We make teaching kits and sell them through school-supply dealers. They ask for a small tracked robot kit that pupils build, program and rebuild.

1. Volume is 3,000 kits a year. Parts and boards may cost €45 a kit at most, with tooling spread over three years.
2. Finished robots go back into their box between lessons: at most 260 long, 120 wide and 120 mm high, leads plugged in.
3. Mass is at most 500 g with cells. Pupils add up to 100 g of their own sensors.
4. With that load it drives at 0.15 m/s or more on level tables and hard floors, and turns on the spot.
5. It runs at 4.8 V on four AA NiMH cells (14.5 x 50.5 mm at most), changed without tools. Some pupils will fit alkaline cells. A jammed track must damage nothing.
6. Four infrared sensors: one sees walls 50 to 250 mm ahead, two follow a line on the floor, and one obeys our 38 kHz handset.
7. Its controller shows text and takes our programmer's six-contact modular plug. Sensors use our three-way leads, 2.0 mm pitch; leave room for four more.
8. Our accessories must bolt on. Their M3 holes lie at multiples of 5 mm.
9. Pupils assemble it with a screwdriver and a small spanner, without glue or solder, and can move wheels and sensors.
10. It survives a 5 N knock on its highest part, 10 N on its nose when it runs into something, and a hand pressing on the display with 30 N.

We assemble, pack and do light machining ourselves. Suppliers nearby do sheet metal, plastics, castings, turned and headed parts, printing, springs, rubber and circuit boards, and we buy from the hobby trade.

The designer's answer:

Places are given as x forward from the chassis' middle, y to the side and z above the floor, in mm.

**1. What the tracks must push**

With 100 g added the robot weighs about 535 g, or 5.25 N. Turning on the spot is the hard case, because the tracks scrub sideways. The soft track presses on the floor only under its two road wheels, 50 mm apart. With track centres 87 apart and a friction of 0.7, each track needs up to 0.7 x 5.25 x 50 / 2 / 87 = 1.06 N. A longer footprint would turn worse. A much shorter one would let the robot rock, so the road wheels stand at x = -10 and 40.

**2. Two decks, with the tracks outside**

On one level, motors (46), cells (63), display (80) and the jack, switch and buttons behind it (45) would need 234 mm of chassis. With nose and mast that comes to about 281, which is 21 over the 260. So the chassis plate is 160 x 60, and a controller of the same size stands 33 above it. The motors stand between the two at the rear. The cells hang under the controller at x = 28, so that their 108 g balance the motors and keep the centre of mass over the road wheels. They can't go under the plate: it is 16 above the floor, and the holder alone is 16 high.

**3. A plate full of holes**

Accessories want M3 holes every 5 mm, so the plate has 31 x 11 holes of 3.2 in 3 mm ABS. That is 341 holes a kit and a million a year. Cutting or drilling them would cost time on every plate; a mould with a core pin for each hole makes them in one shot. The cost aim decides for moulding here and for the other plastic pieces.

**4. Gearmotors that fit back to back**

- A common in-line plastic gearmotor is about 70 long. Laid forward from the sprocket it runs into the cells; laid backward it sticks out past the plate.
- A bought 48:1 unit with its motor beside the output shaft and parallel to it needs a case only 40.5 long. Two of them fit across the plate with 2 mm between the motors' tails.
- A gear train of our own would need several more moulds, which the cost aim rules out.

The output is rated at 0.015 N m. At the track's radius of 15.4 on the sprocket this gives 0.97 N a track, against the 1.06 N that a turn can need. A turn may thus go about a tenth over the rating; the motor stalls only at 0.045 N m, or 2.9 N. Unloaded, 1,100 degrees a second gives 0.30 m/s. With 0.045 N m at stall, the speed at rated torque is 0.30 x (1 - 0.015 / 0.045) = 0.20 m/s.

A bipolar bridge chip would lose about 2 V of the 4.8 and bring that below 0.1 m/s. Each motor therefore has a bridge of MOSFETs. It also has a resettable fuse of its own, which should cut off a jammed motor. A stall on fresh alkaline cells gives up to 0.07 N m, which pulls 0.07 / 0.0154 = 4.5 N on the track; its hooks are still to be tested with that.

**5. Track and wheels**

Moulding our own links would mean 300,000 a year, plus their pins. A rubber track from the hobby trade comes as strips that hook together to 50 links. A 15-tooth sprocket enters its middle windows. Every wheel has a raised band that runs between the track's two rows of lugs and keeps it on.

There is no tensioner: the track's own stretch does that work. The sprocket (z = 36) and idler (z = 32) are clear of the floor, which puts the gearmotor on top of the plate.

Idlers and road wheels run on three equal steel axles, 3 x 100. A hand on the display adds 30 N to the weight. Above one axle and at the display's edge, 14 off the middle, that puts 22.5 N on one wheel. At 13.5 outside the rail this bends the axle to 22.5 x 13.5 / 2.65 = 115 MPa; its steel yields at 200 or more. Rails with six axle holes let pupils move the wheels. Push-on caps hold the wheels without tools.

**6. Eyes, and a mast that plugs in**

- The rangefinder (40 to 300 mm) stands upright on an angle joiner at the nose.
- The line sensors hang from slotted strips at y = ±25, with their lowest point 2.4 above the floor. Their plugs face backward, and the boards' bare front edges stand 5 ahead of the rangefinder to take a wall. Facing forward, the plugs would stand 6 ahead of it, and a wall would meet them and their leads first.
- The handset's receiver leans back 45 degrees on a mast. The mast reuses the nose's angle joiner, which saves a mould.

A 5 N knock on the receiver, the highest part, acts 40 above the mast's lower joint: 5 x 40 = 200 N mm on two prongs of 2.65 mm³ together, or 75 MPa. ABS would break at that, so the straight joiner alone is glass-filled nylon.

**7. Controller and leads**

The board is 2 thick and stands on three brass posts. It carries a 16 x 2 display, the modular jack and nine sensor sockets, of which four are in use. A four-switch converter steps the cells' voltage up or down to 5 V for logic and sensors. A plain step-up converter would cost less, but fresh alkaline cells give up to 6.4 V, and it would let those 1.4 V too much through. One toggle cuts everything. Processor, converter, bridges and fuses aren't in the model yet and must still be placed on the board.

The cells' and receiver's leads lie in a lane over the left motor, and the motor mount's open side leans back to make room for them. The front leads run through a spiral wrap and drop beside the rangefinder, behind the line boards' front edges. Those of the line sensors go back under the plate, about 6 above the floor, and enter their plugs from behind.

**Making**

- Injection moulded in ABS: plate, rails, idler brackets, wheels, motor mounts, angle and obtuse joiners, tray and strips. They need draft, even walls and few slides. Rails and idler brackets each serve both sides from one mould.
- Injection moulded in other plastics: hub caps (LDPE) and the straight joiner (PA6-GF30).
- Axles: steel wire, cut, pointed and nickel plated.
- Posts and thumb nuts: turned from hexagon brass bar.
- Three kinds of circuit board in FR4, delivered soldered.
- Bought: gearmotors, tracks, display, rangefinder, cell holder, connectors, spacers and screws.

**Assembly and service**

1. We set the threaded inserts in the mounts and solder the motor leads. We also fix the display's posts and then the cell holder to the controller, because the holder covers a post's screw and its own two screws need a hexagon key.
2. Gearmotors go into their mounts, and the mounts onto the plate.
3. Rails, idler brackets, line sensors, posts and nose are bolted on.
4. Axles, sprockets, wheels and caps follow. The track strips are laid round and hooked together.
5. The controller, with display, cells and mast foot, drops onto the posts under three thumb nuts.
6. The mast and leads are plugged in and the wrap is wound on.

To change cells, undo the thumb nuts by hand, unplug any lead that pulls tight and lift the board; the holder opens downward.

**Check against the brief**

1. Cost: not costed; all parts, and the moulds over 9,000 kits, must be priced against the €45 before release. Moulding, bought drives and tracks, and shared parts serve it.
2. Size: met, about 207 x 105 x 107 of 260 x 120 x 120, over line boards, hub caps and receiver.
3. Mass: met, about 435 g of 500 by estimate.
4. Speed: met by calculation, 0.20 m/s against 0.15 at rated torque, which pushes with over a third of the weight. Turning: 0.97 N at rated torque and 2.9 N at stall against up to 1.06 N, to be tested with the track's own friction and for whether the motors' fuses hold: such a turn draws about 0.27 A, so they must be chosen for that and not for 0.25.
5. Cells without tools: met, by three thumb nuts and bays of 14.7 x 54.4, springs included, for cells of 14.5 x 50.5. Jam protection: to be tested on both kinds of cell. Logic and sensors on alkaline cells: not shown until the converter is chosen, which has to bring their 6.4 V down by 1.4 to 5 V; it must be tried on fresh alkaline cells.
6. Sensors: ranges met by the bought units, 40 to 300 for the 50 to 250, and 38 kHz. Line following is to be tested, and so is whether the front leads stay out of the rangefinder's view.
7. Controller: display, RJ12 jack and five free sockets for the four asked are in place; it can't show text until its processor is added.
8. Accessories: met on the chassis plate, wherever its holes are free. The controller's own rows of holes are 2.6 wide and don't take M3.
9. Assembly by pupils: no glue or solder; to be tested in a class, as is the track's fit when the road wheels are moved. Plugging the mast takes an estimated 55 N, and more at the edge of the moulding's scatter; if pupils can't manage it, the barbs must bite less.
10. Knock on the mast: 75 MPa in the prongs, of about 100 for damp PA6-GF30. Their sharp roots raise that and need a radius, then to be tested together with the ABS walls round them. Nose: pushed at the top of the rangefinder's case, 21 above the joiner's foot, 10 x 21 / 26 = 8 MPa in its joiner, to be tested. A flat wall meets the line boards' bare edges first, with plugs and leads behind them. If one board takes all 10 N, these act 4.3 below the middle of its strip: 10 x 4.3 = 43 N mm on 10 mm³, or about 4 MPa. The nose is still to be pushed against a wall with 10 N. A square table leg that fits into the 32 between the boards can meet the right line sensor's lead first, which stands about 2 ahead of the rangefinder; that lead, and the left sensor's close behind it, must be laid 2 further back, and this is to be tested too. Hand on the middle of the display: as a beam between the posts the board bends about 2.4 mm at 27 MPa. The stress is harmless, but with only three posts the board also twists; the movement, and a push off centre, are to be tested.

Weak spots that stay open:

- The board's rear right corner has no post, so it gives under the buttons until it meets the motor mount. A fourth post must go there; plate and board have the holes.
- With 2.4 mm under the line sensors, the robot can't climb onto a ramp or over a sill. The buyer must still say whether it has to.
- Heavy additions belong over the road wheels, or the robot may sit on its tail. How far back 100 g may sit is to be worked out.
- The motors have no encoders, so driving straight depends on how well they match; we have yet to ask if that is enough.

design.py (build123d, millimetres) builds the pieces and their assembly, and ends with product, the parts list, where each made piece names the folder of its shop programs. Part 1 of 2:

FILE: design.py
"""Tracked teaching robot: perforated chassis, two 48:1 gearmotors, controller with display, four infrared sensors."""

import functools
import math

from build123d import *


ON_BASE = (Align.CENTER, Align.CENTER, Align.MIN)
X, Y, Z = (1, 0, 0), (0, 1, 0), (0, 0, 1)
UP, DOWN = Z, (0, 0, -1)
SIDES = {"right": -1, "left": 1}
DRAFT, SEAT_DRAFT = 1, 0.6
LEAD_IN = 0.3
M3, M3_CLEAR, NUT_H, NUT_ROOM = 3, 3.2, 2.4, 6.2
TAP_D, TAP_CLEAR, TAP_PILOT, TAP_L = 2, 2.2, 1.6, 6  # tapping screws

# Chassis
GRID = 5
PLATE_L, PLATE_W, PLATE_T = 160, 60, 3
PLATE_Z = 16
DECK_Z = PLATE_Z + PLATE_T
RAIL_L, RAIL_W, RAIL_H, RAIL_FLANGE, RAIL_WEB = 68, 13.5, 6, 1.1, 2.4
RAIL_RIB_W, RAIL_RIB_H, RAIL_RIB_L = 0.7, 0.3, 6
RAIL_X, RAIL_PITCH, RAIL_BOLT_Y, RAIL_BOLT_X = 15, 10, 20, (-5, 45)
BRACKET_L, BRACKET_W, BRACKET_T, BRACKET_CROWN = 20, 11.5, 2, 3.5
EDGE_ROW, END_ROW = PLATE_W / 2 - GRID, PLATE_L / 2 - GRID
POST_L, POST_AF, POST_STUD, POST_TAP, POST_DRILL = 31, 5, 6, 7, 9.5
POST_RELIEF_D, POST_RELIEF_L, M3_CORE = 2.3, 1.5, 2.5
THUMB_L, THUMB_AF = 8, 5.5
POSTS = [(END_ROW, -EDGE_ROW), (END_ROW, EDGE_ROW), (-END_ROW, EDGE_ROW)]
SPACER_D, SPACER_L = 5.5, 2

# Running gear
TRACK_Y, TRACK_W, TRACK_T, LINKS = 43.5, 17, 1.2, 50
RIB_L, RIB_W, RIB_H, TREAD_DRAFT = 2.4, 12.8, 1, 15
WINDOW_L, WINDOW_W, NOTCH_L, NOTCH_W = 3.4, 3.8, 0.5, 1.8
LUG_L, LUG_W, LUG_H, LUG_Y = 4, 1.8, 1.5, 5.4
JOINT_LINKS = (29, 39, 49)  # the last links of the three strips, which are 30, 10 and 10 long
SEAM, END_BAR, HOOK_W, HOOK_T, HOOK_RISE, HOOK_PLAY = 0.1, 1.1, 3, 1, 0.3, 0.15
# The loop is drawn at its free length, 320.5 on a path of 325.7: at each end wheel it is TRACK_STRETCH short and TRACK_HUG tight.
# The bearings' play gives back 1 of the 5.2, and the rest keeps 2 N in a band of 70 Shore A
TRACK_STRETCH, TRACK_HUG = 0.7, 0.5
SPROCKET_X, SPROCKET_Z, SPROCKET_R, SPROCKET_RIM, SPROCKET_TEETH = -39, 36, 14.8, 13.2, 15
TOOTH_H, TOOTH_W, HUB_FLOOR = 1.8, 2.8, 1.5
SOCKET_PLAY = 0.05  # of the sprocket on its shaft, at the socket's floor; the draft opens it toward the mouth
IDLER_X, IDLER_Z, IDLER_R, IDLER_RIM, IDLER_HOLES_R = 70, 32, 15.5, 13.8, 8
ROAD_X, ROAD_R, ROAD_RIM, ROAD_RING = (-10, 40), 10.8, 9.1, 10.5
ROAD_Z = ROAD_R + TRACK_T + RIB_H
WHEEL_HALF, BAND_HALF, WEB_Z, WEB_T, WEB_ROUND = 6.6, 3.5, 1, 1.6, 0.6
WEB_IN, WEB_OUT = WEB_Z - WEB_T / 2, WEB_Z + WEB_T / 2
GATE_SINK, GATE_NOTCH = 0.5, 2.4
AXLE_D, AXLE_L, AXLE_CHAMFER, WHEEL_BORE = 3, 100, 0.4, 3.2
CAP_D, CAP_L, CAP_GRIP, CAP_BORE, CAP_BORE_TOLERANCE = 8, 5.4, 4, 2.9, 0.035  # soft polyethylene on the smooth axle: about 25 N on and off
END_PLAY = 0.3
HUB_IN = PLATE_W / 2 + END_PLAY - TRACK_Y
HUB_OUT = AXLE_L / 2 - CAP_GRIP - END_PLAY - TRACK_Y
AXLES = [(ROAD_X[0], ROAD_Z), (ROAD_X[1], ROAD_Z), (IDLER_X, IDLER_Z)]

# Gearmotor and mount: origin on the output axis in the robot's middle plane, x forward, z outward
# At 4.8 V the sprocket gives 0.12 N m for each ampere above the idle 0.13 A: rated at 0.25 A, and stalled at the 0.5 A that cells, bridge and fuses pass
RATED_TORQUE, PEAK_TORQUE, TOP_SPEED = 0.015, 0.045, 1100  # the speed is without load: 8900 rpm / 48 in degrees a second
JAM_TORQUE = 0.07  # stalled on fresh alkaline cells
CASE_FRONT, CASE_REAR, CASE_H, CASE_IN, CASE_OUT, CASE_ROUND, CASE_EDGE = 10, -30.5, 22.5, 15.5, 28.3, 5, 0.8
CASE_SCREWS = [(-17.5, -8.5), (-17.5, 8.5)]
PEG_X, PEG_D, BUSH_D, BUSH_PLAY = -26, 6, 8.4, 0.1
SHAFT_D, SHAFT_FLATS, SHAFT_END, FLAT_FROM = 5.4, 3.7, 40, 30.5  # the flatted wheel shaft of TT gear motors
MOTOR_X, MOTOR_D, MOTOR_FLATS, MOTOR_FACE, MOTOR_CAP, MOTOR_END = -20, 20, 15, 21.5, 6, 2.5  # beside the shaft and parallel to it
MOTOR_TAIL_D, MOTOR_TAIL_L, MOTOR_COLLAR, TAG_L, TAG_Y = 10, 1.5, 3, 2.5, 4
MOUNT_FRONT, MOUNT_REAR, MOUNT_TOP, MOUNT_WALL, MOUNT_ROUND, MOUNT_PLAY = 12.5, -33, 13.4, 1.6, 0.8, 0.3
MOUNT_DROP, MOUNT_IN, MOUNT_RAKE = SPROCKET_Z - DECK_Z, 5, 28  # the open side leans out above the foot
MOUNT_BOLT_X, MOUNT_BOLT_Y, INSERT_D, INSERT_L = (-65, -35), 20, 4, 4

# Joiners and sensors
JOINER_W, JOINER_T, JOINER_HOLE, FOOT_L, LEG_L = 12, 4.2, 12, 16.5, 19.5
JOINER_SLOT_AT, JOINER_SLOT_L = 11.8, 9.4
PRONG_W, PRONG_T, PRONG_L, PRONG_Y, PRONG_PLAY, COLLAR_T = 2.3, 2, 5.5, 3.6, 0.1, 2
BARB_AT, BARB_L, BARB_W, BARB_BITE = 3, 1.2, 0.6, 0.1  # the prongs slide in their sockets and only the barbs grip, so a thumb plugs them in
MAST_LEAN, OBTUSE_FOOT, OBTUSE_LEG, OBTUSE_HOLE, OBTUSE_SLOT = 45, 15, 19.5, 14.2, 4.8
TRAY_TOP, TRAY_END, TRAY_W, TRAY_H, TRAY_FLOOR, TRAY_SEAT, TRAY_WALL = -11.5, 28.5, 22.6, 4.6, 1.4, 3, 1.1
TRAY_PEG_Y, TRAY_PEG_D, TRAY_PLAY = 6.5, 1.8, 0.2
TAB_X, TAB_L, TAB_PROUD, TAB_NOTCH, TAB_ROOT = 8, 6.2, 0.4, 1.8, 4.5
CATCH_L, CATCH_GRIP, CATCH_H, CATCH_WINDOW, SHUT_OFF = 3, 0.5, 1.3, 2.2, 3
STRIP_L, STRIP_W, STRIP_T, STRIP_X, STRIP_SLOT_AT, STRIP_SLOT_L = 30, 10, 3, 83.5, 8.5, 9
LINE_X = 93.5
RANGER_Z, RANGER_L, RANGER_W, RANGER_H, RANGER_HOLES, RANGER_EAR_T = 27.5, 29.5, 13, 13.5, 37, 1.5  # Sharp GP2D120

# Boards
PCB_T, LEAD_L = 1.6, 2.8
CONTROLLER_T = 2
BOARD_Z = DECK_Z + BRACKET_T + POST_L
BOARD_TOP = BOARD_Z + CONTROLLER_T
PH_PITCH, PH_W, PH_H, PH_WALL, PH_FLOOR, PLUG_HEAD = 2, 4.5, 6, 0.5, 1.3, 2  # JST PH
HEADER_PITCH, HEADER_H, HEADER_BAR = 2.54, 6.5, 2.5
PORT_X, PORT_Y, PORT_PITCH = -19, -26.8, 9.55
LCD_X, LCD_Y, LCD_L, LCD_W, LCD_HOLES, LCD_PIN_X, LCD_PINS = 16, 1.5, 80, 36, (75, 31), -32, 16  # 1602 module
BEZEL_L, BEZEL_W, BEZEL_H, VIEW_L, VIEW_W = 71.3, 25.5, 8.6, 64, 16.5
LCD_POSTS = [(LCD_X + way * LCD_HOLES[0] / 2, LCD_Y - way * LCD_HOLES[1] / 2) for way in (1, -1)]  # it rests on the near one
LCD_ROW = (LCD_X + LCD_PIN_X + HEADER_PITCH * (LCD_PINS - 1) / 2, LCD_POSTS[0][1])
HOLDER_X, HOLDER_L, HOLDER_W, HOLDER_H, HOLDER_WALL, HOLDER_DROP, HOLDER_SEAT = 28, 63, 58, 16, 1.5, 8, 2.4
CELL_D, CELL_L, CELL_BAY, CELL_PITCH = 14.3, 50.3, 14.7, 15  # AA, IEC 60086
HOLDER_BOLTS = [(HOLDER_X - CELL_PITCH, 19), (HOLDER_X + CELL_PITCH, -19)]
CELLS = [((k - 1.5) * CELL_PITCH, 1 if k % 2 else -1) for k in range(4)]
CELL_Z = HOLDER_WALL + CELL_D / 2
WIRE_D, WIRE_PITCH, WRAP_D, WRAP_T, WRAP_PITCH = 1.2, 1.35, 6.4, 0.7, 7.5
LANE_Y, LANE_Z = 11.4, SPROCKET_Z + CASE_H / 2 + WIRE_D / 2  # leads run over the left motor, under a strip of the board that has no pins
JACK_L, JACK_W, JACK_H, JACK_ROW = 15.6, 11.6, 15, -5.5


def row(count, pitch):
    return [((k - (count - 1) / 2) * pitch, 0) for k in range(count)]


# Leaded parts: their leads about the part's middle, and the board's holes for them
LEADS = {
    "Sensor socket": (row(3, PH_PITCH), 0.8),
    "Receiver socket": (row(3, PH_PITCH), 0.8),
    "Side socket": (row(3, PH_PITCH), 0.8),
    "White motor socket": (row(2, PH_PITCH), 0.8),
    "Black motor socket": (row(2, PH_PITCH), 0.8),
    "Servo header": (row(3, HEADER_PITCH), 1),
    "Serial socket": (row(3, HEADER_PITCH), 1),
    "Display socket": (row(LCD_PINS, HEADER_PITCH), 1),
    "Button base": ([(x, y) for x in (-2.25, 2.25) for y in (-3.25, 3.25)], 1),
    "Power switch": (row(3, HEADER_PITCH), 1.1),
    "Terminal block": (row(2, 3.5), 1.2),
    "Programming jack": ([(-x, JACK_ROW + HEADER_PITCH * (k % 2)) for k, (x, _) in enumerate(row(6, 1.27))], 0.8),
    "Sounder": (row(2, 5), 0.9),
    "Inductor core": (row(2, 5), 0.9),
    "Clear lamp": (row(2, HEADER_PITCH), 0.9),
    "Yellow lamp": (row(2, HEADER_PITCH), 0.9),
    "Red lamp": (row(2, HEADER_PITCH), 0.9),
    "Small capacitor": (row(2, 2), 0.8),
    "Bulk capacitor": (row(2, 2.5), 0.8),
    "Film capacitor": (row(2, 5), 0.8),
    "Infrared receiver": (row(3, HEADER_PITCH), 0.9),
    "Reflex sensor": ([(-2.75, 1.27), (-2.75, -1.27), (2.75, -1.27), (2.75, 1.27)], 1),  # collector, emitter, cathode, anode
}
# Their snap pegs and locating pegs: x, y and the board's unplated hole
PEGS = {
    "Programming jack": [(x, JACK_ROW + 8.89, 3.25) for x, _ in row(2, 10.16)],  # RJ12, the hole pattern of Amphenol 54601
    "Reflex sensor": [(0, -1.9, 2.5), (0, 1.9, 2.5), (-4.65, -2.45, 1)],  # Vishay TCRT5000
}
# Where they stand on each board: x, y, angle
FITTED = {
    "Controller": {
        "Receiver socket": [(PORT_X, PORT_Y, 0)],
        "Sensor socket": [(PORT_X + PORT_PITCH * k, PORT_Y, 0) for k in range(1, 9)],
        "White motor socket": [(-58.5, -14.2, 90), (-58.5, -7.2, 90)],
        "Black motor socket": [(-52, -14.2, 90), (-52, -7.2, 90)],
        "Servo header": [(-57.6 + 4.7 * k, -24.6, 90) for k in range(3)],
        "Serial socket": [(60, 8, 90)],
        "Display socket": [(*LCD_ROW, 0)],
        "Button base": [(-37.7, -25, 0), (-29.2, -25, 0), (-29.9, -8.5, 0)],
        "Power switch": [(-62.5, 5, 0)],
        "Terminal block": [(-65, 18, -90)],
        "Programming jack": [(-34.7, 22, 0)],
        "Sounder": [(52, 22, 0)],
        "Inductor core": [(-47, 5, 90)],
        "Clear lamp": [(-42.5, -14.2, 90), (-42.5, -6.5, 90)],
        "Yellow lamp": [(-51.5, 16, 0)],
        "Red lamp": [(60.5, -17, 90)],
        "Small capacitor": [(-55.5, 24, 0), (-47, 25, 0)],
        "Bulk capacitor": [(-28.7, 2.5, 90)],
    },
    "Receiver board": {
        "Side socket": [(21, -1, -90)],
        "Film capacitor": [(23, 7, 0)],
        "Infrared receiver": [(-6.3, -4.5, 0)],
    },
    "Line board": {
        "Side socket": [(5, 0, -90)],
        "Reflex sensor": [(-7, 0, 90)],
    },
}
# Each board: x from, x to, width, and its screw holes
OUTLINES = {
    "Controller": (-PLATE_L / 2, PLATE_L / 2, PLATE_W),
    "Receiver board": (TRAY_TOP + TRAY_WALL + TRAY_PLAY, TRAY_END - TRAY_WALL - TRAY_PLAY, TRAY_W - 2 * (TRAY_WALL + TRAY_PLAY)),
    "Line board": (-12, 11, 18),
}
THICKNESS = {"Controller": CONTROLLER_T, "Receiver board": PCB_T, "Line board": PCB_T}
SCREW_HOLES = {
    "Controller": [(*p, M3_CLEAR) for p in [*POSTS, (-END_ROW, -EDGE_ROW), (-END_ROW, 0), *HOLDER_BOLTS]] + [(*p, 2.7) for p in LCD_POSTS],
    "Receiver board": [(0, 0, M3_CLEAR), (0, -TRAY_PEG_Y, 2), (0, TRAY_PEG_Y, 2)],
    "Line board": [(0, 0, M3_CLEAR)],
}
FIELD_HOLE = 2.6
FIELD = [
    (x, y)
    for x, rows in [(65, 11), (70, 11), (75, 11), (-70, 5), (-75, 5)]
    for y in range(-25, -25 + GRID * rows, GRID)
    if (x, y) not in [hole[:2] for hole in SCREW_HOLES["Controller"]]
]


def outline(points, plane=Plane.XZ):
    """A closed outline; on XZ it is the half section (radius, height) of a round piece."""
    with BuildSketch(plane) as sketch:
        with BuildLine():
            Polyline(*points, close=True)
        make_face()
    return sketch.sketch


def panel(x0, x1, y0, y1, z, radius=0):
    """A level rectangle at height z."""
    with BuildSketch(Plane.XY.offset(z)) as sketch:
        with Locations(((x0 + x1) / 2, (y0 + y1) / 2)):
            if radius:
                RectangleRounded(x1 - x0, y1 - y0, radius)
            else:
                Rectangle(x1 - x0, y1 - y0)
    return sketch.sketch


def discs(centres, diameter, z):
    with BuildSketch(Plane.XY.offset(z)) as sketch:
        with Locations(*centres):
            Circle(diameter / 2)
    return sketch.sketch


def polar(radius, angle):
    return radius * math.cos(angle), radius * math.sin(angle)


# ---------------------------------------------------------------- chassis


def make_plate():
    with BuildPart() as plate:
        with BuildSketch():
            RectangleRounded(PLATE_L, PLATE_W, 0.8)
            with GridLocations(GRID, GRID, PLATE_L // GRID - 1, PLATE_W // GRID - 1):
                Circle(M3_CLEAR / 2, mode=Mode.SUBTRACT)
        extrude(amount=PLATE_T)
    return plate.part


def rail_axle_holes():
    """Six flat-bottomed holes in the web, flush with the flange's ribs."""
    with BuildSketch(Plane.XZ.offset(-1)) as holes:
        with Locations(*[(x, PLATE_Z - ROAD_Z) for x, _ in row(6, RAIL_PITCH)]):
            Circle(WHEEL_BORE / 2)
            Rectangle(WHEEL_BORE, PLATE_Z - ROAD_Z - RAIL_FLANGE - RAIL_RIB_H, align=(Align.CENTER, Align.MAX))
    return holes.sketch


def rail_bolts():
    return [(x, RAIL_BOLT_Y - PLATE_W / 2) for x, _ in row(7, RAIL_PITCH)]


def make_axle_rail():
    with BuildPart() as rail:
        extrude(panel(-RAIL_L / 2, RAIL_L / 2, -RAIL_W, 0, 0), RAIL_FLANGE)
        extrude(panel(-RAIL_L / 2, RAIL_L / 2, -RAIL_WEB, 0, RAIL_FLANGE), RAIL_H - RAIL_FLANGE, taper=DRAFT)
        extrude(rail_axle_holes(), RAIL_WEB + 2, mode=Mode.SUBTRACT)
        with BuildSketch(Plane.XY.offset(RAIL_FLANGE)):  # a rib along the edge, and one across between each two bolt holes
            with Locations((0, -RAIL_W)):
                Rectangle(RAIL_L, RAIL_RIB_W, align=(Align.CENTER, Align.MIN))
                with Locations(*row(6, RAIL_PITCH)):
                    Rectangle(RAIL_RIB_W, RAIL_RIB_L, align=(Align.CENTER, Align.MIN))
            with Locations(*rail_bolts()):
                Circle(NUT_ROOM / 2, mode=Mode.SUBTRACT)
        extrude(amount=RAIL_RIB_H)
        with Locations(*rail_bolts()):
            Hole(M3_CLEAR / 2)
    return rail.part


def make_idler_bracket():
    height, inner = IDLER_Z - DECK_Z, GRID - BRACKET_W
    with BuildPart() as bracket:
        with BuildSketch(Plane.XZ.offset(-GRID)):  # gable that carries the axle
            with BuildLine():
                crown = CenterArc((0, height), BRACKET_CROWN, 27, 126)
                Polyline(crown @ 1, (-BRACKET_L / 2, BRACKET_T), (BRACKET_L / 2, BRACKET_T), crown @ 0)
            make_face()
        extrude(amount=BRACKET_T)
        extrude(panel(-BRACKET_L, BRACKET_L, GRID - BRACKET_T, GRID, BRACKET_T), 2 * height, taper=SEAT_DRAFT, mode=Mode.INTERSECT)
        extrude(panel(-BRACKET_L / 2, BRACKET_L / 2, inner, GRID, 0), BRACKET_T)
        with Locations((0, inner + 0.5, BRACKET_T), (0, inner + 2.6, BRACKET_T)):  # twin ribs along the inner edge
            Box(BRACKET_L, 1, 1.2, align=ON_BASE)
        extrude(panel(-0.8, 0.8, inner + 3.1, GRID - 1, BRACKET_T), height - 5, taper=DRAFT)
        extrude(outline([(inner + 3, BRACKET_T + 1.2), (2.4, height - 3), (2.4, height), (inner + 3, height)], Plane.YZ), 1, both=True, mode=Mode.SUBTRACT)
        with Locations((-GRID, 0), (GRID, 0)):
            Cylinder(M3_CLEAR / 2, 2 * BRACKET_T, mode=Mode.SUBTRACT)
        with Locations(Location((0, GRID, height), (90, 0, 0))):
            Cylinder(WHEEL_BORE / 2, 3 * BRACKET_T, mode=Mode.SUBTRACT)
    return bracket.part


def hexagon(across_flats):
    with BuildSketch() as sketch:
        RegularPolygon(across_flats / 2, 6, major_radius=False)
    return sketch.sketch


def make_post():
    """Hexagon post with an M3 stud on top and an M3 hole below."""
    flat, r, top = POST_AF / 2, M3 / 2, POST_L + POST_STUD
    point = M3_CORE / 2 / math.tan(math.radians(59))
    with BuildPart() as post:
        extrude(hexagon(POST_AF), top)
        revolve(
            outline(
                [(0, POST_DRILL + point), (M3_CORE / 2, POST_DRILL), (M3_CORE / 2, POST_TAP), (r, POST_TAP), (r, 0.1), (r + 0.1, 0), (flat, 0)]
                + [(flat + 0.5, 0.5), (flat + 0.5, POST_L - 0.5), (flat, POST_L), (POST_RELIEF_D / 2, POST_L)]
                + [(POST_RELIEF_D / 2, POST_L + POST_RELIEF_L), (r, POST_L + POST_RELIEF_L), (r, top - AXLE_CHAMFER), (r - AXLE_CHAMFER, top), (0, top)]
            ),
            Axis.Z,
            mode=Mode.INTERSECT,
        )
    return post.part


def make_thumb_nut():
    flat, r = THUMB_AF / 2, M3 / 2
    with BuildPart() as nut:
        extrude(hexagon(THUMB_AF), THUMB_L)
        revolve(
            outline([(r, 0.1), (r + 0.1, 0), (flat, 0), (flat + 0.5, 0.5), (flat + 0.5, THUMB_L - 0.5), (flat, THUMB_L), (r + 0.1, THUMB_L), (r, THUMB_L - 0.1)]),
            Axis.Z,
            mode=Mode.INTERSECT,
        )
    return nut.part


# ---------------------------------------------------------------- running gear


def rim(band, shoulder, ring=None):
    """Half section of a wheel's rim from its outer web face round to its inner one: a raised band between two shoulders."""
    inside = shoulder - 1
    step = [(band - 0.1, BAND_HALF)] if ring is None else [(band - 0.1, 3), (ring, 3), (ring - 0.05, 4.2)]
    side = [(inside, WHEEL_HALF), (shoulder, WHEEL_HALF), (shoulder + 0.06, step[-1][1]), *step[::-1]]
    return [(inside - 0.1, WEB_OUT), *side, (band, WEB_Z), *[(r, -z) for r, z in side[::-1]], (inside - 0.15, WEB_IN)]


def wheel_section(points):
    """Rim and hub, rounded where they meet the web."""
    with BuildSketch(Plane.XZ) as sketch:
        Polygon(*points[::-1], align=None)
        fillet([corner for corner in sketch.vertices() if math.isclose(abs(corner.Y - WEB_Z), WEB_T / 2)], WEB_ROUND)
    return sketch.sketch


def free_hub():
    """Half section of a hub that runs on the axle, from the inner web face round to the outer one."""
    r, mouth = WHEEL_BORE / 2, WHEEL_BORE / 2 + 0.15
    bore = [(mouth + LEAD_IN, HUB_IN), (mouth, HUB_IN + LEAD_IN), (r, HUB_OUT - 3), (r, HUB_OUT - LEAD_IN), (r + LEAD_IN, HUB_OUT)]
    return [(3.7, WEB_IN), (3.45, HUB_IN), *bore, (CAP_D / 2 + 0.3, HUB_OUT), (CAP_D / 2 + 0.7, WEB_OUT)]


def gate_notch(band):
    """A notch across the band sinks the gate's scar below the track"""
    with BuildPart() as notch:
        extrude(panel(-band - 1, GATE_SINK - band, -GATE_NOTCH / 2, GATE_NOTCH / 2, WEB_Z), WHEEL_HALF, both=True, taper=-DRAFT)
    return notch.part


def make_road_wheel():
    with BuildPart() as wheel:
        revolve(wheel_section(rim(ROAD_R, ROAD_RIM, ring=ROAD_RING) + free_hub()), Axis.Z)
        add(gate_notch(ROAD_R), mode=Mode.SUBTRACT)
    return wheel.part


def make_idler():
    with BuildPart() as wheel:
        revolve(wheel_section(rim(IDLER_R, IDLER_RIM) + free_hub()), Axis.Z)
        add(gate_notch(IDLER_R), mode=Mode.SUBTRACT)
        with PolarLocations(IDLER_HOLES_R, 3, start_angle=27):
            Hole(1.9)
    return wheel.part


def shaft_section(z, play=0):
    """The output shaft's two flats."""
    with BuildSketch(Plane.XY.offset(z)) as sketch:
        Circle((SHAFT_D + play) / 2)
        Rectangle(2 * SHAFT_D, SHAFT_FLATS + play, mode=Mode.INTERSECT)
    return sketch.sketch


def make_sprocket():
    mouth, floor = FLAT_FROM - TRACK_Y, SHAFT_END - TRACK_Y
    seat = floor + HUB_FLOOR
    mouth_play = SOCKET_PLAY + 2 * (floor - mouth) * math.tan(math.radians(SEAT_DRAFT))
    hub = [(4.5, WEB_IN), (4.25, mouth), (TAP_CLEAR / 2, mouth), (TAP_CLEAR / 2, seat), (2.35, seat), (2.5, 4), (3.8, 4), (3.85, 3), (4.6, 3), (4.7, WEB_OUT)]
    with BuildPart() as wheel:
        revolve(wheel_section(rim(SPROCKET_R, SPROCKET_RIM) + hub), Axis.Z)
        with BuildSketch():  # teeth that enter the track's windows
            with PolarLocations(SPROCKET_R, SPROCKET_TEETH, start_angle=90):
                Polygon((-0.5, -1.3), (0, -1.3), (TOOTH_H, -0.5), (TOOTH_H, 0.5), (0, 1.3), (-0.5, 1.3), align=None)
        extrude(amount=TOOTH_W / 2, both=True)
        extrude(shaft_section(mouth, mouth_play), floor - mouth, taper=SEAT_DRAFT, mode=Mode.SUBTRACT)
        with Locations((0, 0, mouth)):
            Cone(SHAFT_D / 2 + 0.4, SHAFT_D / 2 - 1.2, 1.6, align=ON_BASE, mode=Mode.SUBTRACT)
    return wheel.part


def make_hub_cap():
    r, bore = CAP_D / 2, CAP_BORE / 2
    with BuildPart() as cap:
        revolve(
            outline(
                [(0, CAP_GRIP), (bore, CAP_GRIP), (bore, LEAD_IN), (bore + LEAD_IN, 0), (r, 0), (r - 0.1, CAP_L), (2.35, CAP_L)]
                + [(2.3, CAP_L + 1.2), (1.25, CAP_L + 1.2), (1.2, CAP_L - 0.2), (0, CAP_L - 0.2)]
            ),
            Axis.Z,
        )
    return cap.part


def make_axle():
    with BuildPart() as axle:
        Cylinder(AXLE_D / 2, AXLE_L)
        chamfer(axle.edges().filter_by(GeomType.CIRCLE), AXLE_CHAMFER)
    return axle.part


WHEELS = [
    (SPROCKET_X + TRACK_STRETCH, SPROCKET_Z, SPROCKET_R - TRACK_HUG),
    *[(x, ROAD_Z, ROAD_R) for x in ROAD_X],
    (IDLER_X - TRACK_STRETCH, IDLER_Z, IDLER_R - TRACK_HUG),
]


def track_line(offset):
    """The taut line round sprocket, road wheels and idler, offset outward from their bands; it starts on top of the sprocket."""
    runs = list(zip(WHEELS, WHEELS[1:] + WHEELS[:1]))
    normals = [math.atan2(b[1] - a[1], b[0] - a[0]) - math.acos((a[2] - b[2]) / math.dist(a[:2], b[:2])) for a, b in runs]
    on = lambda wheel, angle: Vector(wheel[:2]) + Vector(polar(wheel[2] + offset, angle))
    edges = []
    for k, (a, b) in enumerate(runs):
        wrap = (normals[k] - normals[k - 1]) % math.tau
        edges.append(Edge.make_three_point_arc(*[on(a, normals[k - 1] + wrap * f) for f in (0, 0.5, 1)]))
        edges.append(Edge.make_line(on(a, normals[k]), on(b, normals[k])))
    return edges


def link_places(ahead=0):
    """A frame on the track's middle line at each link's window, or so far ahead of it: x along the run, y inward."""
    edges = track_line(TRACK_T / 2)
    total = sum(edge.length for edge in edges)
    start = edges[0].position_at(0) - Vector(WHEELS[0][:2])
    to_tooth = (math.radians(90 + 3 * 360 / SPROCKET_TEETH) - math.atan2(start.Y, start.X)) * start.length
    places = []
    for link in range(LINKS):
        s, k = (to_tooth + ahead + (link - 3) * total / LINKS) % total, 0
        while s > edges[k].length:
            s, k = s - edges[k].length, k + 1
        places.append(Location(Plane(edges[k].position_at(s / edges[k].length), edges[k].tangent_at(s / edges[k].length), (0, 0, 1))))
    return places


def track_pad():
    """The raised pads beside a window, each with a quarter-round edge."""
    with BuildPart() as pads:
        with BuildSketch(Plane.XZ.offset(0.2)):
            with BuildLine():
                edge = RadiusArc((1.7, 7.6), (-1.3, 4.2), 4.2)
                Polyline(edge @ 1, (-1.3, WINDOW_W / 2 + 0.3), (1.7, WINDOW_W / 2 + 0.3), edge @ 0)
            make_face()
            mirror(about=Plane.XZ)
        extrude(amount=TRACK_T / 2 + 0.2)
    return pads.part


def track_lug():
    with BuildPart() as lug:
        extrude(outline([(-LUG_L / 2, 0.2), (LUG_L / 2, 0.2), (LUG_L / 2 - 1, TRACK_T / 2 + LUG_H), (1 - LUG_L / 2, TRACK_T / 2 + LUG_H)], Plane.XY), LUG_W / 2, both=True)
    return lug.part


def tread_bar(length, width, start, end, flare):
    """A bar across the track, from start to end outside its inner face; it has this length at start, and widens (1) or narrows (-1) by the tread's draft."""
    far = length / 2 + flare * (end - start) * math.tan(math.radians(TREAD_DRAFT))
    near_y, far_y = TRACK_T / 2 - start, TRACK_T / 2 - end
    with BuildPart() as bar:
        extrude(outline([(-length / 2, near_y), (-far, far_y), (far, far_y), (length / 2, near_y)], Plane.XY), width / 2, both=True)
    return bar.part


def track_hook(play=0):
    """It rises from a strip's first rib, reaches over the end bar of the strip behind and down through its eye; with play, the room for it there."""
    inner, top = TRACK_T / 2, -TRACK_T / 2 - RIB_H - HOOK_RISE
    back, root = -END_BAR - HOOK_T - play, SEAM / 2 if play else RIB_L / 2 + HOOK_RISE
    with BuildPart() as hook:
        side = [(root, top + 0.5), (root - 0.3, top - play), (back + 0.3, top - play), (back, top + 0.5), (back, inner + HOOK_T), (-END_BAR, inner + HOOK_T), (-END_BAR, top + 0.8 + play)]
        extrude(outline(side + [(SEAM / 2, top + 0.8 + play)] + ([] if play else [(SEAM / 2, 0), (root, 0)]), Plane.XY), HOOK_W / 2 + play, both=True)
        if not play:  # barb under the end bar, in line with the lugs
            with Locations((-END_BAR, inner + HOOK_PLAY)):
                Box(END_BAR, HOOK_T - HOOK_PLAY, LUG_W, align=(Align.MIN, Align.MIN, Align.CENTER))
    return hook.part


@functools.cache
def make_track():
    """Three flat rubber strips, each with two hooks at one end and two eyes at the other, as they lie round the wheels."""
    half_pitch = sum(edge.length for edge in track_line(TRACK_T / 2)) / LINKS / 2
    windows, ribs, hinges = link_places(), link_places(half_pitch), link_places(half_pitch + RIB_L / 2 + 0.45)
    joints, plain = [ribs[k] for k in JOINT_LINKS], [k for k in range(LINKS) if k not in JOINT_LINKS]
    lugs, sides, sunk = link_places(half_pitch / 2), [(0, 0, -LUG_Y), (0, 0, LUG_Y)], 0.2
    with BuildPart() as track:
        with BuildSketch():
            make_face(track_line(TRACK_T))
            make_face(track_line(0), mode=Mode.SUBTRACT)
        extrude(amount=TRACK_W / 2, both=True)
        with Locations(*ribs):
            add(tread_bar(RIB_L + sunk, RIB_W, TRACK_T - sunk, TRACK_T + RIB_H, -1))
        with Locations(*windows):
            add(track_pad())
        with Locations(*[lugs[k] for k in plain]):
            with Locations(*sides):
                add(track_lug())
        with Locations(*windows):
            Box(WINDOW_L, TRACK_T + 2 * sunk, WINDOW_W, mode=Mode.SUBTRACT)
        with Locations(*hinges):  # notches between the links
            with Locations((0, 0, -TRACK_W / 2), (0, 0, TRACK_W / 2)):
                add(tread_bar(NOTCH_L, 2 * NOTCH_W, -sunk, TRACK_T + sunk, 1), mode=Mode.SUBTRACT)
        with Locations(*[ribs[k] for k in plain]):  # pockets at the ends of each rib
            with Locations(*[(0, 0, side * (RIB_W + TRACK_W) / 4) for side in (-1, 1)]):
                add(tread_bar(1.2, 1.1, TRACK_T - 0.45, TRACK_T + sunk, 1), mode=Mode.SUBTRACT)
        with Locations(*joints):  # the strips' ends, and the hooks that alone join them
            Box(SEAM, 2 * (TRACK_T + RIB_H), 2 * TRACK_W, mode=Mode.SUBTRACT)
            with Locations(*sides):
                add(track_hook(HOOK_PLAY), mode=Mode.SUBTRACT)
                add(track_hook())
    return track.part


# ---------------------------------------------------------------- gearmotor and mount


def motor_section(z, wall=0):
    with BuildSketch(Plane.XY.offset(z)) as sketch:
        with Locations((MOTOR_X, 0)):
            Circle(MOTOR_D / 2 + wall)
            Rectangle(MOTOR_FLATS + 2 * wall, 2 * MOTOR_D, mode=Mode.INTERSECT)
    return sketch.sketch


def make_gearbox():
    """The bought gearmotor's case; its 48:1 train stays undrawn."""
    with BuildPart() as case:
        extrude(panel(CASE_REAR, CASE_FRONT, -CASE_H / 2, CASE_H / 2, CASE_IN, radius=CASE_ROUND), CASE_OUT - CASE_IN)
        chamfer(case.faces().sort_by(Axis.Z)[-1].edges(), CASE_EDGE)
        extrude(motor_section(CASE_IN, wall=1), -MOTOR_COLLAR)
        extrude(motor_section(MOTOR_FACE), -MOTOR_FACE, mode=Mode.SUBTRACT)
        extrude(discs([(0, 0)], BUSH_D, CASE_OUT), PLATE_W / 2 - CASE_OUT)
        extrude(discs([(PEG_X, 0)], PEG_D, CASE_OUT), PLATE_W / 2 - CASE_OUT)
        chamfer(case.edges().group_by(Axis.Z)[-1], LEAD_IN)
        with Locations((0, 0, PLATE_W / 2)):
            Hole((SHAFT_D + BUSH_PLAY) / 2, PLATE_W / 2 - CASE_IN - MOUNT_WALL)
        extrude(discs(CASE_SCREWS, TAP_PILOT, CASE_OUT), -TAP_L, mode=Mode.SUBTRACT)
    return case.part


def make_gearmotor_shaft():
    foot = CASE_IN + MOUNT_WALL + BUSH_PLAY
    with BuildPart() as shaft:
        extrude(discs([(0, 0)], SHAFT_D, foot), FLAT_FROM - foot)
        extrude(shaft_section(FLAT_FROM), SHAFT_END - FLAT_FROM)
        chamfer(shaft.faces().sort_by(Axis.Z)[-1].edges(), LEAD_IN)
        with Locations((0, 0, SHAFT_END)):
            Hole(TAP_PILOT / 2, TAP_L + 1)
    return shaft.part


def make_motor_can():
    with BuildPart() as can:
        extrude(motor_section(MOTOR_CAP), MOTOR_FACE - MOTOR_CAP)
    return can.part


MOTOR_TAGS = [(MOTOR_X - MOTOR_FLATS / 2 - TAG_L / 2, way * TAG_Y, (MOTOR_END + MOTOR_CAP) / 2) for way in (1, -1)]  # plus, minus


def make_motor_end_cap():
    with BuildPart() as cap:
        extrude(motor_section(MOTOR_END), MOTOR_CAP - MOTOR_END)
        fillet(cap.faces().sort_by(Axis.Z)[0].edges(), 1)
        extrude(discs([(MOTOR_X, 0)], MOTOR_TAIL_D, MOTOR_END), -MOTOR_TAIL_L)
        with Locations(*MOTOR_TAGS):  # solder tags
            Box(TAG_L, 2, 0.4)
    return cap.part


def mount_opening():
    """All that lies beyond the mount's open side. It is square at the foot and leans out above it, which leaves a lane for the leads over the motor."""
    knee, far = -CASE_H / 2, 2 * PLATE_W
    with BuildPart() as opening:
        side = [(-far, MOUNT_IN), (knee, MOUNT_IN), (far, MOUNT_IN + (far - knee) * math.tan(math.radians(MOUNT_RAKE))), (far, -far), (-far, -far)]
        extrude(outline(side, Plane.YZ), far, both=True)
    return opening.part


def mount_room():
    """The gearbox's room, with rounded corners and widening toward the open side."""
    half = CASE_H / 2 + MOUNT_PLAY
    with BuildPart() as room:
        extrude(panel(CASE_REAR - MOUNT_PLAY, CASE_FRONT + MOUNT_PLAY, -half, half, CASE_OUT, radius=MOUNT_WALL), -CASE_OUT, taper=-DRAFT)
        fillet(room.faces().sort_by(Axis.Z)[-1].edges(), MOUNT_ROUND)
    return room.part


def mount_bolts():
    return [(x - SPROCKET_X, MOUNT_BOLT_Y) for x in MOUNT_BOLT_X]


def mount_pocket():
    """It cores out the foot round the two inserts' bosses"""
    face = PLATE_W / 2
    with BuildPart() as pocket:
        with BuildSketch(Plane.XZ.offset(MOUNT_DROP)):
            with Locations(((MOUNT_FRONT + MOUNT_REAR) / 2, (MOUNT_IN + face) / 2)):
                RectangleRounded(MOUNT_FRONT - MOUNT_REAR - 4, face - MOUNT_IN - 2 * MOUNT_WALL, MOUNT_WALL)
        extrude(amount=MOUNT_WALL + CASE_H / 2 + 2 * MOUNT_PLAY - MOUNT_DROP, taper=DRAFT)
        fillet(pocket.faces().sort_by(Axis.Y)[-1].edges(), MOUNT_ROUND)
        with Locations(*[Location((x, -MOUNT_DROP, z), (-90, 0, 0)) for x, z in mount_bolts()]):
            Cone(INSERT_D - 0.3, INSERT_D - 0.2, MOUNT_DROP - CASE_H / 2, align=ON_BASE, mode=Mode.SUBTRACT)
    return pocket.part


@functools.cache
def make_right_motor_mount():
    """A cup round the gearbox, located by its bush and peg, on a foot that takes two threaded inserts."""
    face, foot = PLATE_W / 2, Plane.XZ.offset(MOUNT_DROP)
    with BuildPart() as mount:
        extrude(panel(MOUNT_REAR, MOUNT_FRONT, -2 * MOUNT_DROP, MOUNT_TOP, MOUNT_IN, radius=2 * MOUNT_WALL), face - MOUNT_IN, taper=DRAFT)
        fillet(mount.faces().sort_by(Axis.Z)[-1].edges(), MOUNT_WALL)
        split(bisect_by=foot, keep=Keep.BOTTOM)
        add([mount_room(), mount_opening(), mount_pocket()], mode=Mode.SUBTRACT)
        with BuildSketch(foot):
            with Locations(*mount_bolts()):
                Circle(INSERT_D / 2)
        extrude(amount=-2 * INSERT_L, mode=Mode.SUBTRACT)
        for (x, y), diameter in [((0, 0), BUSH_D + 0.1), ((PEG_X, 0), PEG_D + 0.3), (CASE_SCREWS[0], TAP_CLEAR)]:
            extrude(discs([(x, y)], diameter, CASE_OUT), face - CASE_OUT, mode=Mode.SUBTRACT)
    return mount.part


def make_left_motor_mount():
    with BuildPart() as mount:
        add(mirror(make_right_motor_mount(), about=Plane.XZ, mode=Mode.PRIVATE))
    return mount.part


# ---------------------------------------------------------------- joiners


def prong_section(plane, play=0):
    with BuildSketch(plane) as sketch:
        with Locations((0, -PRONG_Y), (0, PRONG_Y)):
            Rectangle(PRONG_T - play, PRONG_W - play)
    return sketch.sketch


def joiner_slot():
    with BuildSketch(Plane.YZ.offset(-1)) as sketch:
        with Locations((0, JOINER_SLOT_AT)):
            SlotOverall(JOINER_SLOT_L, M3_CLEAR, rotation=90)
    return sketch.sketch


def make_angle_joiner():
    with BuildPart() as joiner:
        with BuildSketch(Plane.XZ):
            Polygon((0, 0), (FOOT_L, 0), (FOOT_L - 0.1, JOINER_T), (JOINER_T, JOINER_T), (JOINER_T, LEG_L), (0, LEG_L), align=None)
        extrude(amount=JOINER_W / 2, both=True)
        extrude(panel(-1, FOOT_L + 1, -JOINER_W / 2, JOINER_W / 2, 0), LEG_L, taper=SEAT_DRAFT, mode=Mode.INTERSECT)
        with Locations((JOINER_HOLE, 0)):
            Hole(M3_CLEAR / 2)
        extrude(joiner_slot(), JOINER_T + 2, mode=Mode.SUBTRACT)
        extrude(prong_section(Plane((JOINER_T / 2, 0, LEG_L), X, DOWN)), PRONG_L + 0.5, taper=SEAT_DRAFT, mode=Mode.SUBTRACT)
    return joiner.part


def make_straight_joiner():
    """A collar with two prongs each way, which plug into the joiners' ends."""
    with BuildPart() as joiner:
        Box(COLLAR_T, JOINER_W - 0.4, JOINER_T)
        for way in (-1, 1):
            extrude(prong_section(Plane((way * COLLAR_T / 2, 0, 0), Z, (way, 0, 0)), PRONG_PLAY), PRONG_L, taper=SEAT_DRAFT)
        ends = joiner.edges().group_by(Axis.X)
        chamfer(ends[0] + ends[-1], LEAD_IN)
        with BuildSketch():  # barbs, which bite into both side walls of each socket
            crest, x = PRONG_W / 2 - BARB_AT * math.tan(math.radians(SEAT_DRAFT)) + BARB_BITE, COLLAR_T / 2 + BARB_AT
            with Locations((0, -PRONG_Y), (0, PRONG_Y)):
                Polygon((x, -crest), (x + BARB_L, 0.2 - crest), (x + BARB_L, crest - 0.2), (x, crest), align=None)
            mirror(about=Plane.YZ)
        extrude(amount=BARB_W / 2, both=True)
    return joiner.part


SLOPE = Plane.XY.rotated((0, MAST_LEAN, 0))  # outer face of the obtuse joiner's sloping leg, from the knee


def on_slope(along, below):
    point = SLOPE.from_local_coords((-along, 0, -below))
    return point.X, point.Z


def make_obtuse_joiner():
    knee = on_slope(JOINER_T * math.tan(math.radians(MAST_LEAN / 2)), JOINER_T)
    with BuildPart() as joiner:
        side = [(0, 0), on_slope(OBTUSE_LEG, 0), on_slope(OBTUSE_LEG, JOINER_T), knee, (0.15 - JOINER_T, -OBTUSE_FOOT), (-0.15, -OBTUSE_FOOT)]
        extrude(outline(side), JOINER_W / 2, both=True)
        with BuildSketch(SLOPE):
            Rectangle(3 * OBTUSE_LEG, JOINER_W)
        extrude(amount=-OBTUSE_LEG, taper=DRAFT, mode=Mode.INTERSECT)
        with BuildSketch(SLOPE):  # slot for the receiver's screw
            with Locations((-OBTUSE_HOLE, 0)):
                Rectangle(OBTUSE_SLOT, M3_CLEAR)
        extrude(amount=-JOINER_T, mode=Mode.SUBTRACT)
        extrude(prong_section(Plane((-JOINER_T / 2, 0, -OBTUSE_FOOT))), PRONG_L + 0.5, taper=SEAT_DRAFT, mode=Mode.SUBTRACT)
    return joiner.part


def make_sensor_strip():
    with BuildPart() as strip:
        with BuildSketch():
            RectangleRounded(STRIP_L, STRIP_W, 1)
            with Locations((-STRIP_SLOT_AT, 0), (STRIP_SLOT_AT, 0)):
                SlotOverall(STRIP_SLOT_L, M3_CLEAR, mode=Mode.SUBTRACT)
            Circle(M3_CLEAR / 2, mode=Mode.SUBTRACT)
        extrude(amount=STRIP_T)
        chamfer(strip.faces().sort_by(Axis.Z)[-1].outer_wire().edges(), LEAD_IN)
    return strip.part


CATCH_Y, CATCH_Z = TRAY_W / 2 - TRAY_WALL, TRAY_SEAT + PCB_T + TRAY_PLAY


def catch_windows():
    """A window through the tray's floor under each catch, up to the catch's underside"""
    lean = CATCH_Z * math.tan(math.radians(SHUT_OFF))
    with BuildPart() as windows:
        extrude(panel(TAB_X - CATCH_L / 2 - lean, TAB_X + CATCH_L / 2 + lean, CATCH_Y + lean - CATCH_WINDOW, CATCH_Y + lean, 0), CATCH_Z, taper=SHUT_OFF)
        mirror(about=Plane.XZ)
    return windows.part


def make_receiver_tray():
    """A tab stands free in each side wall, and its catch snaps over the board's edge."""
    outside, tip = TRAY_W / 2 + TAB_PROUD, CATCH_Y - TRAY_PLAY - CATCH_GRIP
    with BuildPart() as tray:
        extrude(panel(TRAY_TOP, TRAY_END, -TRAY_W / 2, TRAY_W / 2, 0, radius=0.6), TRAY_H, taper=DRAFT)
        extrude(panel(TAB_X - TAB_L / 2 - 1, TAB_X + TAB_L / 2 + 1, -outside, outside, 0), TRAY_H, taper=DRAFT)
        extrude(panel(TRAY_TOP + TRAY_WALL, TRAY_END - TRAY_WALL, -CATCH_Y, CATCH_Y, TRAY_H), TRAY_FLOOR - TRAY_H, taper=DRAFT, mode=Mode.SUBTRACT)
        with Locations((0, 0, TRAY_FLOOR)):  # seats of the board
            Cylinder(3, TRAY_SEAT - TRAY_FLOOR, align=ON_BASE)
        with Locations((0, 0, TRAY_FLOOR), (2 * TAB_X, 0, TRAY_FLOOR)):
            Box(TRAY_PEG_D + 0.4, TRAY_W - 1, TRAY_SEAT - TRAY_FLOOR, align=ON_BASE)
        extrude(discs([(0, -TRAY_PEG_Y), (0, TRAY_PEG_Y)], TRAY_PEG_D, TRAY_SEAT), PCB_T + 0.8)
        chamfer(tray.edges().group_by(Axis.Z)[-1], LEAD_IN)
        with BuildSketch():  # notches that free the tabs; they run on into the floor, which so bends with them
            with Locations(*[(TAB_X + way * (TAB_L + TAB_NOTCH) / 2, TAB_ROOT) for way in (-1, 1)]):
                Rectangle(TAB_NOTCH, TRAY_W / 2, align=(Align.CENTER, Align.MIN))
            mirror(about=Plane.XZ)
        extrude(amount=TRAY_H + 1, taper=-DRAFT, mode=Mode.SUBTRACT)
        with BuildSketch(Plane.YZ.offset(TAB_X)):  # catches, with a ramp that leads the board in
            back, top = outside - 0.2, CATCH_Z + CATCH_H
            Polygon((CATCH_Y, TRAY_H), (back, TRAY_H), (back - 0.1, top), (CATCH_Y + 0.1, top), (tip, CATCH_Z + 0.3), (tip, CATCH_Z), (CATCH_Y, CATCH_Z), align=None)
            mirror(about=Plane.YZ)
        extrude(amount=CATCH_L / 2, both=True)
        add(catch_windows(), mode=Mode.SUBTRACT)
        Hole(M3_CLEAR / 2, 2 * TRAY_H)
    return tray.part


# ---------------------------------------------------------------- circuit boards


def lead_holes(board):
    """Every lead of the fitted parts: x, y and the hole's diameter."""
    return [
        (*tuple((Location((x, y), angle) * Pos(*lead)).position)[:2], LEADS[part][1])
        for part, places in FITTED[board].items()
        for x, y, angle in places
        for lead in LEADS[part][0]
    ]


def peg_holes(board):
    return [
        (*tuple((Location((x, y), angle) * Pos(u, v)).position)[:2], diameter)
        for part, pegs in PEGS.items()
        for x, y, angle in FITTED[board].get(part, [])
        for u, v, diameter in pegs
    ]


def bare_board(name, field=()):
    x0, x1, width = OUTLINES[name]
    holes = SCREW_HOLES[name] + lead_holes(name) + peg_holes(name) + [(x, y, FIELD_HOLE) for x, y in field]
    with BuildPart() as board:
        extrude(panel(x0, x1, -width / 2, width / 2, 0), THICKNESS[name])
        for diameter in sorted({hole[2] for hole in holes}):
            with Locations(*[(x, y) for x, y, d in holes if d == diameter]):
                Hole(diameter / 2)
    return board.part


def make_controller():
    return bare_board("Controller", FIELD)


def make_receiver_board():
    return bare_board("Receiver board")


def make_line_board():
    return bare_board("Line board")


# ---------------------------------------------------------------- bought parts


def leads(part, above=0.5):
    """The leads and pegs of a part, from just inside its body to below the board, where the leads are clipped."""
    places, hole = LEADS[part]
    with BuildPart() as pins:
        extrude(discs(places, hole - 0.25, -LEAD_L), LEAD_L + above)
        for x, y, peg_hole in PEGS.get(part, []):  # without their barbs
            extrude(discs([(x, y)], peg_hole - 0.2, -LEAD_L), LEAD_L + above)
    return pins.part


def cross_recess(top, width):
    with BuildPart() as recess:
        with BuildSketch(Plane.XY.offset(top + 0.1)):
            Rectangle(width, width / 4)
            Rectangle(width / 4, width)
        extrude(amount=-width / 2)
        with Locations((0, 0, top + 0.1)):
            Cone(width / 8, width / 2, width / 2, align=(Align.CENTER, Align.CENTER, Align.MAX), mode=Mode.INTERSECT)
    return recess.part


@functools.cache
def make_pan_screw(d, length, head_d, head_h, point=0.36):
    tip = (d / 2 - point) if point < 1 else 0.2
    with BuildPart() as screw:
        with BuildSketch(Plane.XZ):
            with BuildLine():
                crown = RadiusArc((head_d / 2, 0.45 * head_h), (0.29 * head_d, head_h), -0.4 * head_d)
                Polyline(crown @ 1, (0, head_h), (0, -length), (tip, -length), (d / 2, point - length), (d / 2, 0), (head_d / 2, 0), crown @ 0)
            make_face()
        revolve(axis=Axis.Z)
        add(cross_recess(head_h, 0.52 * head_d), mode=Mode.SUBTRACT)
    return screw.part


def make_m3_screw(length):
    return make_pan_screw(M3, length, 5.6, 2.4)


def make_tapping_screw():
    return make_pan_screw(TAP_D, TAP_L, 3.8, 1.66, point=1.6)


def make_countersunk_screw(length):
    with BuildPart() as screw:
        revolve(outline([(0, 0), (3.36, 0), (M3 / 2, -1.86), (M3 / 2, 0.3 - length), (1.2, -length), (0, -length)]), Axis.Z)
        extrude(hexagon(2), -1.2, mode=Mode.SUBTRACT)
    return screw.part


@functools.cache
def make_nut():
    with BuildPart() as nut:
        extrude(hexagon(5.5), NUT_H)
        revolve(outline([(M3 / 2, 0), (2.75, 0), (3.3, 0.4), (3.3, NUT_H - 0.4), (2.75, NUT_H), (M3 / 2, NUT_H)]), Axis.Z, mode=Mode.INTERSECT)
    return nut.part


@functools.cache
def make_sleeve(outside, bore, length):
    with BuildPart() as sleeve:
        Cylinder(outside / 2, length, align=ON_BASE)
        Hole(bore / 2, 2 * length)
    return sleeve.part


def make_insert():
    with BuildPart() as insert:
        Cylinder(INSERT_D / 2, INSERT_L, align=(Align.CENTER, Align.CENTER, Align.MAX))
        Hole(M3 / 2, 2 * INSERT_L)
    return insert.part


def ph_length(ways):
    return PH_PITCH * (ways - 1) + 3.9


@functools.cache
def ph_housing(ways):
    """Shroud and posts, with the key slot toward -y."""
    with BuildPart() as housing:
        Box(ph_length(ways), PH_W, PH_H, align=ON_BASE)
        with Locations((0, 0, PH_FLOOR)):
            Box(ph_length(ways) - 2 * PH_WALL, PH_W - 2 * PH_WALL, PH_H, align=ON_BASE, mode=Mode.SUBTRACT)
        with Locations((0, -PH_W / 2, PH_FLOOR + 1)):
            Box(1.4, 2 * PH_WALL, PH_H, align=ON_BASE, mode=Mode.SUBTRACT)
        if ways > 2:
            with Locations(*[(x, -PH_W / 2, PH_FLOOR) for x in (-2.4, 2.4)]):
                Box(1, 2 * PH_WALL, 1.8, align=ON_BASE, mode=Mode.SUBTRACT)
        extrude(discs(row(ways, PH_PITCH), 0.55, PH_FLOOR), 3.6)
    return housing.part


@functools.cache
def make_top_socket(part):
    with BuildPart() as socket:
        add(ph_housing(len(LEADS[part][0])))
        add(leads(part))
    return socket.part


SIDE_ENTRY = Location((0, 0.35, PH_W / 2), (-90, 0, 0))


@functools.cache
def make_side_socket():
    with BuildPart() as socket:
        with Locations(SIDE_ENTRY):
            add(ph_housing(3))
        add(leads("Side socket", above=PH_W / 2))
        with Locations(*[(x, 0.2, PH_W / 2) for x, _ in row(3, PH_PITCH)]):
            Box(0.6, 1, 0.6)
        with Locations(*[(side * (ph_length(3) / 2 - 0.4), -0.4, 0) for side in (-1, 1)]):
            Box(0.8, 1.8, PH_W, align=ON_BASE)
    return socket.part

@functools.cache
def make_plug(ways):
    """Crimp housing, in the frame of the socket's shroud."""
    with BuildPart() as plug:
        with Locations((0, 0, PH_FLOOR)):
            Box(ph_length(ways) - 2 * PH_WALL, PH_W - 2 * PH_WALL, PH_H - PH_FLOOR, align=ON_BASE)
        with Locations((0, 0, PH_H)):
            Box(ph_length(ways) - 0.2, PH_W - 0.2, PLUG_HEAD, align=ON_BASE)
        with Locations((0, PH_WALL - PH_W / 2, PH_FLOOR + 1.2)):  # key
            Box(1.2, 0.8, PH_H - PH_FLOOR - 1.2, align=ON_BASE)
        extrude(discs(row(ways, PH_PITCH), 0.55, PH_FLOOR), 3.8, mode=Mode.SUBTRACT)
        extrude(discs(row(ways, PH_PITCH), WIRE_D + 0.2, PH_H + PLUG_HEAD), -1.2, mode=Mode.SUBTRACT)
    return plug.part


def make_header_bar(ways, height):
    with BuildPart() as bar:
        with Locations(*row(ways, HEADER_PITCH)):
            Box(HEADER_PITCH, HEADER_PITCH, height, align=ON_BASE)
        extrude(discs(row(ways, HEADER_PITCH), 0.7, 0), height, mode=Mode.SUBTRACT)
    return bar.part


def make_header_pins(ways, below, above):
    with BuildPart() as pins:
        extrude(discs(row(ways, HEADER_PITCH), 0.7, -below), below + above)
    return pins.part


def make_header_socket(part, height):
    places = LEADS[part][0]
    with BuildPart() as socket:
        Box(HEADER_PITCH * len(places), HEADER_PITCH, height, align=ON_BASE)
        extrude(discs(places, 0.7, height), -5.5, mode=Mode.SUBTRACT)
        add(leads(part))
    return socket.part


BUTTON_TRAVEL = 0.25


def make_button_base():
    with BuildPart() as base:
        Box(6, 6, 3.2, align=ON_BASE)
        extrude(discs([(0, 0)], 3.6, 3.2), -BUTTON_TRAVEL, mode=Mode.SUBTRACT)
        add(leads("Button base", above=2))
    return base.part


def make_button_plate():
    with BuildPart() as plate:
        extrude(panel(-3, 3, -3, 3, 3.2), 0.3)
        extrude(discs([(x, y) for x in (-2.2, 2.2) for y in (-2.2, 2.2)], 1, 3.5), 0.3)
        Hole(1.8, 8)
    return plate.part


def make_button():
    with BuildPart() as button:
        extrude(discs([(0, 0)], 3.5, 3.2), 3.8, taper=2)
    return button.part


TOGGLE_PIVOT, TOGGLE_THROW = (-8, 0, 4.5), 24


def make_power_switch():
    with BuildPart() as switch:
        Box(8.2, 6, 9, align=ON_BASE)
        with Locations(Location((-4.1, 0, TOGGLE_PIVOT[2]), (0, -90, 0))):
            Cylinder(2.5, 5, align=ON_BASE)
        with Locations(TOGGLE_PIVOT):
            Sphere(1.7, mode=Mode.SUBTRACT)
            with Locations(Rot(0, -90, 0)):
                Cylinder(1.5, 2, align=ON_BASE, mode=Mode.SUBTRACT)
        add(leads("Power switch"))
    return switch.part


def make_switch_lever():
    with BuildPart() as lever:
        Sphere(1.7)
        Cone(0.9, 1.3, 8, align=ON_BASE)
        with Locations((0, 0, 8)):
            Sphere(1.3)
    return lever.part


TERMINAL_D, TERMINAL_H, TERMINAL_ENTRY = 6.4, 9, 3


def make_terminal_block():
    places = LEADS["Terminal block"][0]
    with BuildPart() as block:
        extrude(outline([(-TERMINAL_D / 2, 0), (TERMINAL_D / 2, 0), (TERMINAL_D / 2, 5.5), (2, TERMINAL_H), (-2, TERMINAL_H), (-TERMINAL_D / 2, 5.5)], Plane.YZ), 3.8, both=True)
        extrude(discs(places, 2.6, TERMINAL_H), -1.5, mode=Mode.SUBTRACT)
        with Locations(*[(x, -TERMINAL_D / 2, TERMINAL_ENTRY) for x, _ in places]):
            Box(2.4, 5, 2.4, mode=Mode.SUBTRACT)
        add(leads("Terminal block"))
    return block.part


def make_programming_jack():
    """Six-contact modular jack (RJ12), mouth toward +y."""
    with BuildPart() as jack:
        Box(JACK_W, JACK_L, JACK_H, align=ON_BASE)
        extrude(discs([peg[:2] for peg in PEGS["Programming jack"]], 3.4, 0), 1.5)  # feet that carry the pegs
        with Locations((0, JACK_L / 2, 5.5)):
            Box(9.9, 24, 6.9, align=ON_BASE, mode=Mode.SUBTRACT)
        with Locations((0, JACK_L / 2, 2.5)):
            Box(4.2, 20, 3, align=ON_BASE, mode=Mode.SUBTRACT)
        with Locations((0, -JACK_L / 2, 12.6)):
            Box(10, 1.6, 1.2, align=ON_BASE, mode=Mode.SUBTRACT)
        with Locations(*[(x, -JACK_L / 2, 4) for x, _ in row(6, 1.27)]):  # comb for the contact wires
            Box(0.6, 2, 7.5, align=ON_BASE, mode=Mode.SUBTRACT)
        add(leads("Programming jack"))
    return jack.part


def make_sounder():
    with BuildPart() as sounder:
        Cylinder(6, 8.5, align=ON_BASE)
        with Locations((0, 0, 8.5)):
            Hole(1, 1.5)
        add(leads("Sounder"))
    return sounder.part


def make_inductor_core():
    with BuildPart() as core:
        revolve(outline([(0, 0), (3.9, 0), (3.9, 1.2), (2, 1.2), (2, 4), (3.9, 4), (3.9, 5.2), (0, 5.2)]), Axis.Z)
        add(leads("Inductor core"))
    return core.part


def make_inductor_winding():
    with BuildPart() as winding:
        revolve(outline([(2, 1.2), (3.3, 1.2), (3.5, 2.6), (3.3, 4), (2, 4)]), Axis.Z)
    return winding.part


@functools.cache
def make_lamp():
    with BuildPart() as lamp:
        Cylinder(1.5, 5.3, align=ON_BASE)
        fillet(lamp.edges().sort_by(Axis.Z)[-1], 1.4)
        Cylinder(1.9, 1, align=ON_BASE)
        add(leads("Red lamp"))
    return lamp.part


def make_capacitor(part, diameter, height):
    with BuildPart() as capacitor:
        Cylinder(diameter / 2, height, align=ON_BASE)
        fillet(capacitor.edges().sort_by(Axis.Z)[-1], 0.4)
        with Locations((0, 0, height)):
            Hole(diameter / 2 - 0.5, 0.3)
        add(leads(part))
    return capacitor.part


def make_capacitor_top(diameter, height):
    with BuildPart() as top:
        extrude(discs([(0, 0)], diameter - 1, height), -0.3)
    return top.part


def make_film_capacitor():
    with BuildPart() as capacitor:
        extrude(panel(-3.6, 3.6, -1.25, 1.25, 0, radius=0.4), 6)
        add(leads("Film capacitor"))
    return capacitor.part


def make_infrared_receiver():
    """It lies on its back, lens up, with its leads bent down through the board."""
    with BuildPart() as receiver:
        extrude(panel(-3, 3, 1.5, 8.5, 0), 4)
        with Locations((0, 6, 3.4)):
            Sphere(2.4)
        add(leads("Infrared receiver", above=1.8))
        with Locations(*[(x, 0.8, 1.5) for x, _ in LEADS["Infrared receiver"][0]]):
            Box(0.7, 2.4, 0.7)
    return receiver.part


def make_reflex_sensor():
    with BuildPart() as sensor:
        Box(10.2, 5.8, 5, align=ON_BASE)
        chamfer(sensor.edges().filter_by(Axis.Z).group_by(Axis.X)[-1], 1.6)  # the diode's end
        with Locations((0, 0, 5)):
            Box(0.8, 5, 2, align=ON_BASE)
        with Locations((-2.3, 0, 5.3), (2.3, 0, 5.3)):
            Sphere(1.5)
        add(leads("Reflex sensor"))
    return sensor.part


def lcd_pins():
    return [(LCD_PIN_X + HEADER_PITCH * k, -LCD_HOLES[1] / 2) for k in range(LCD_PINS)]
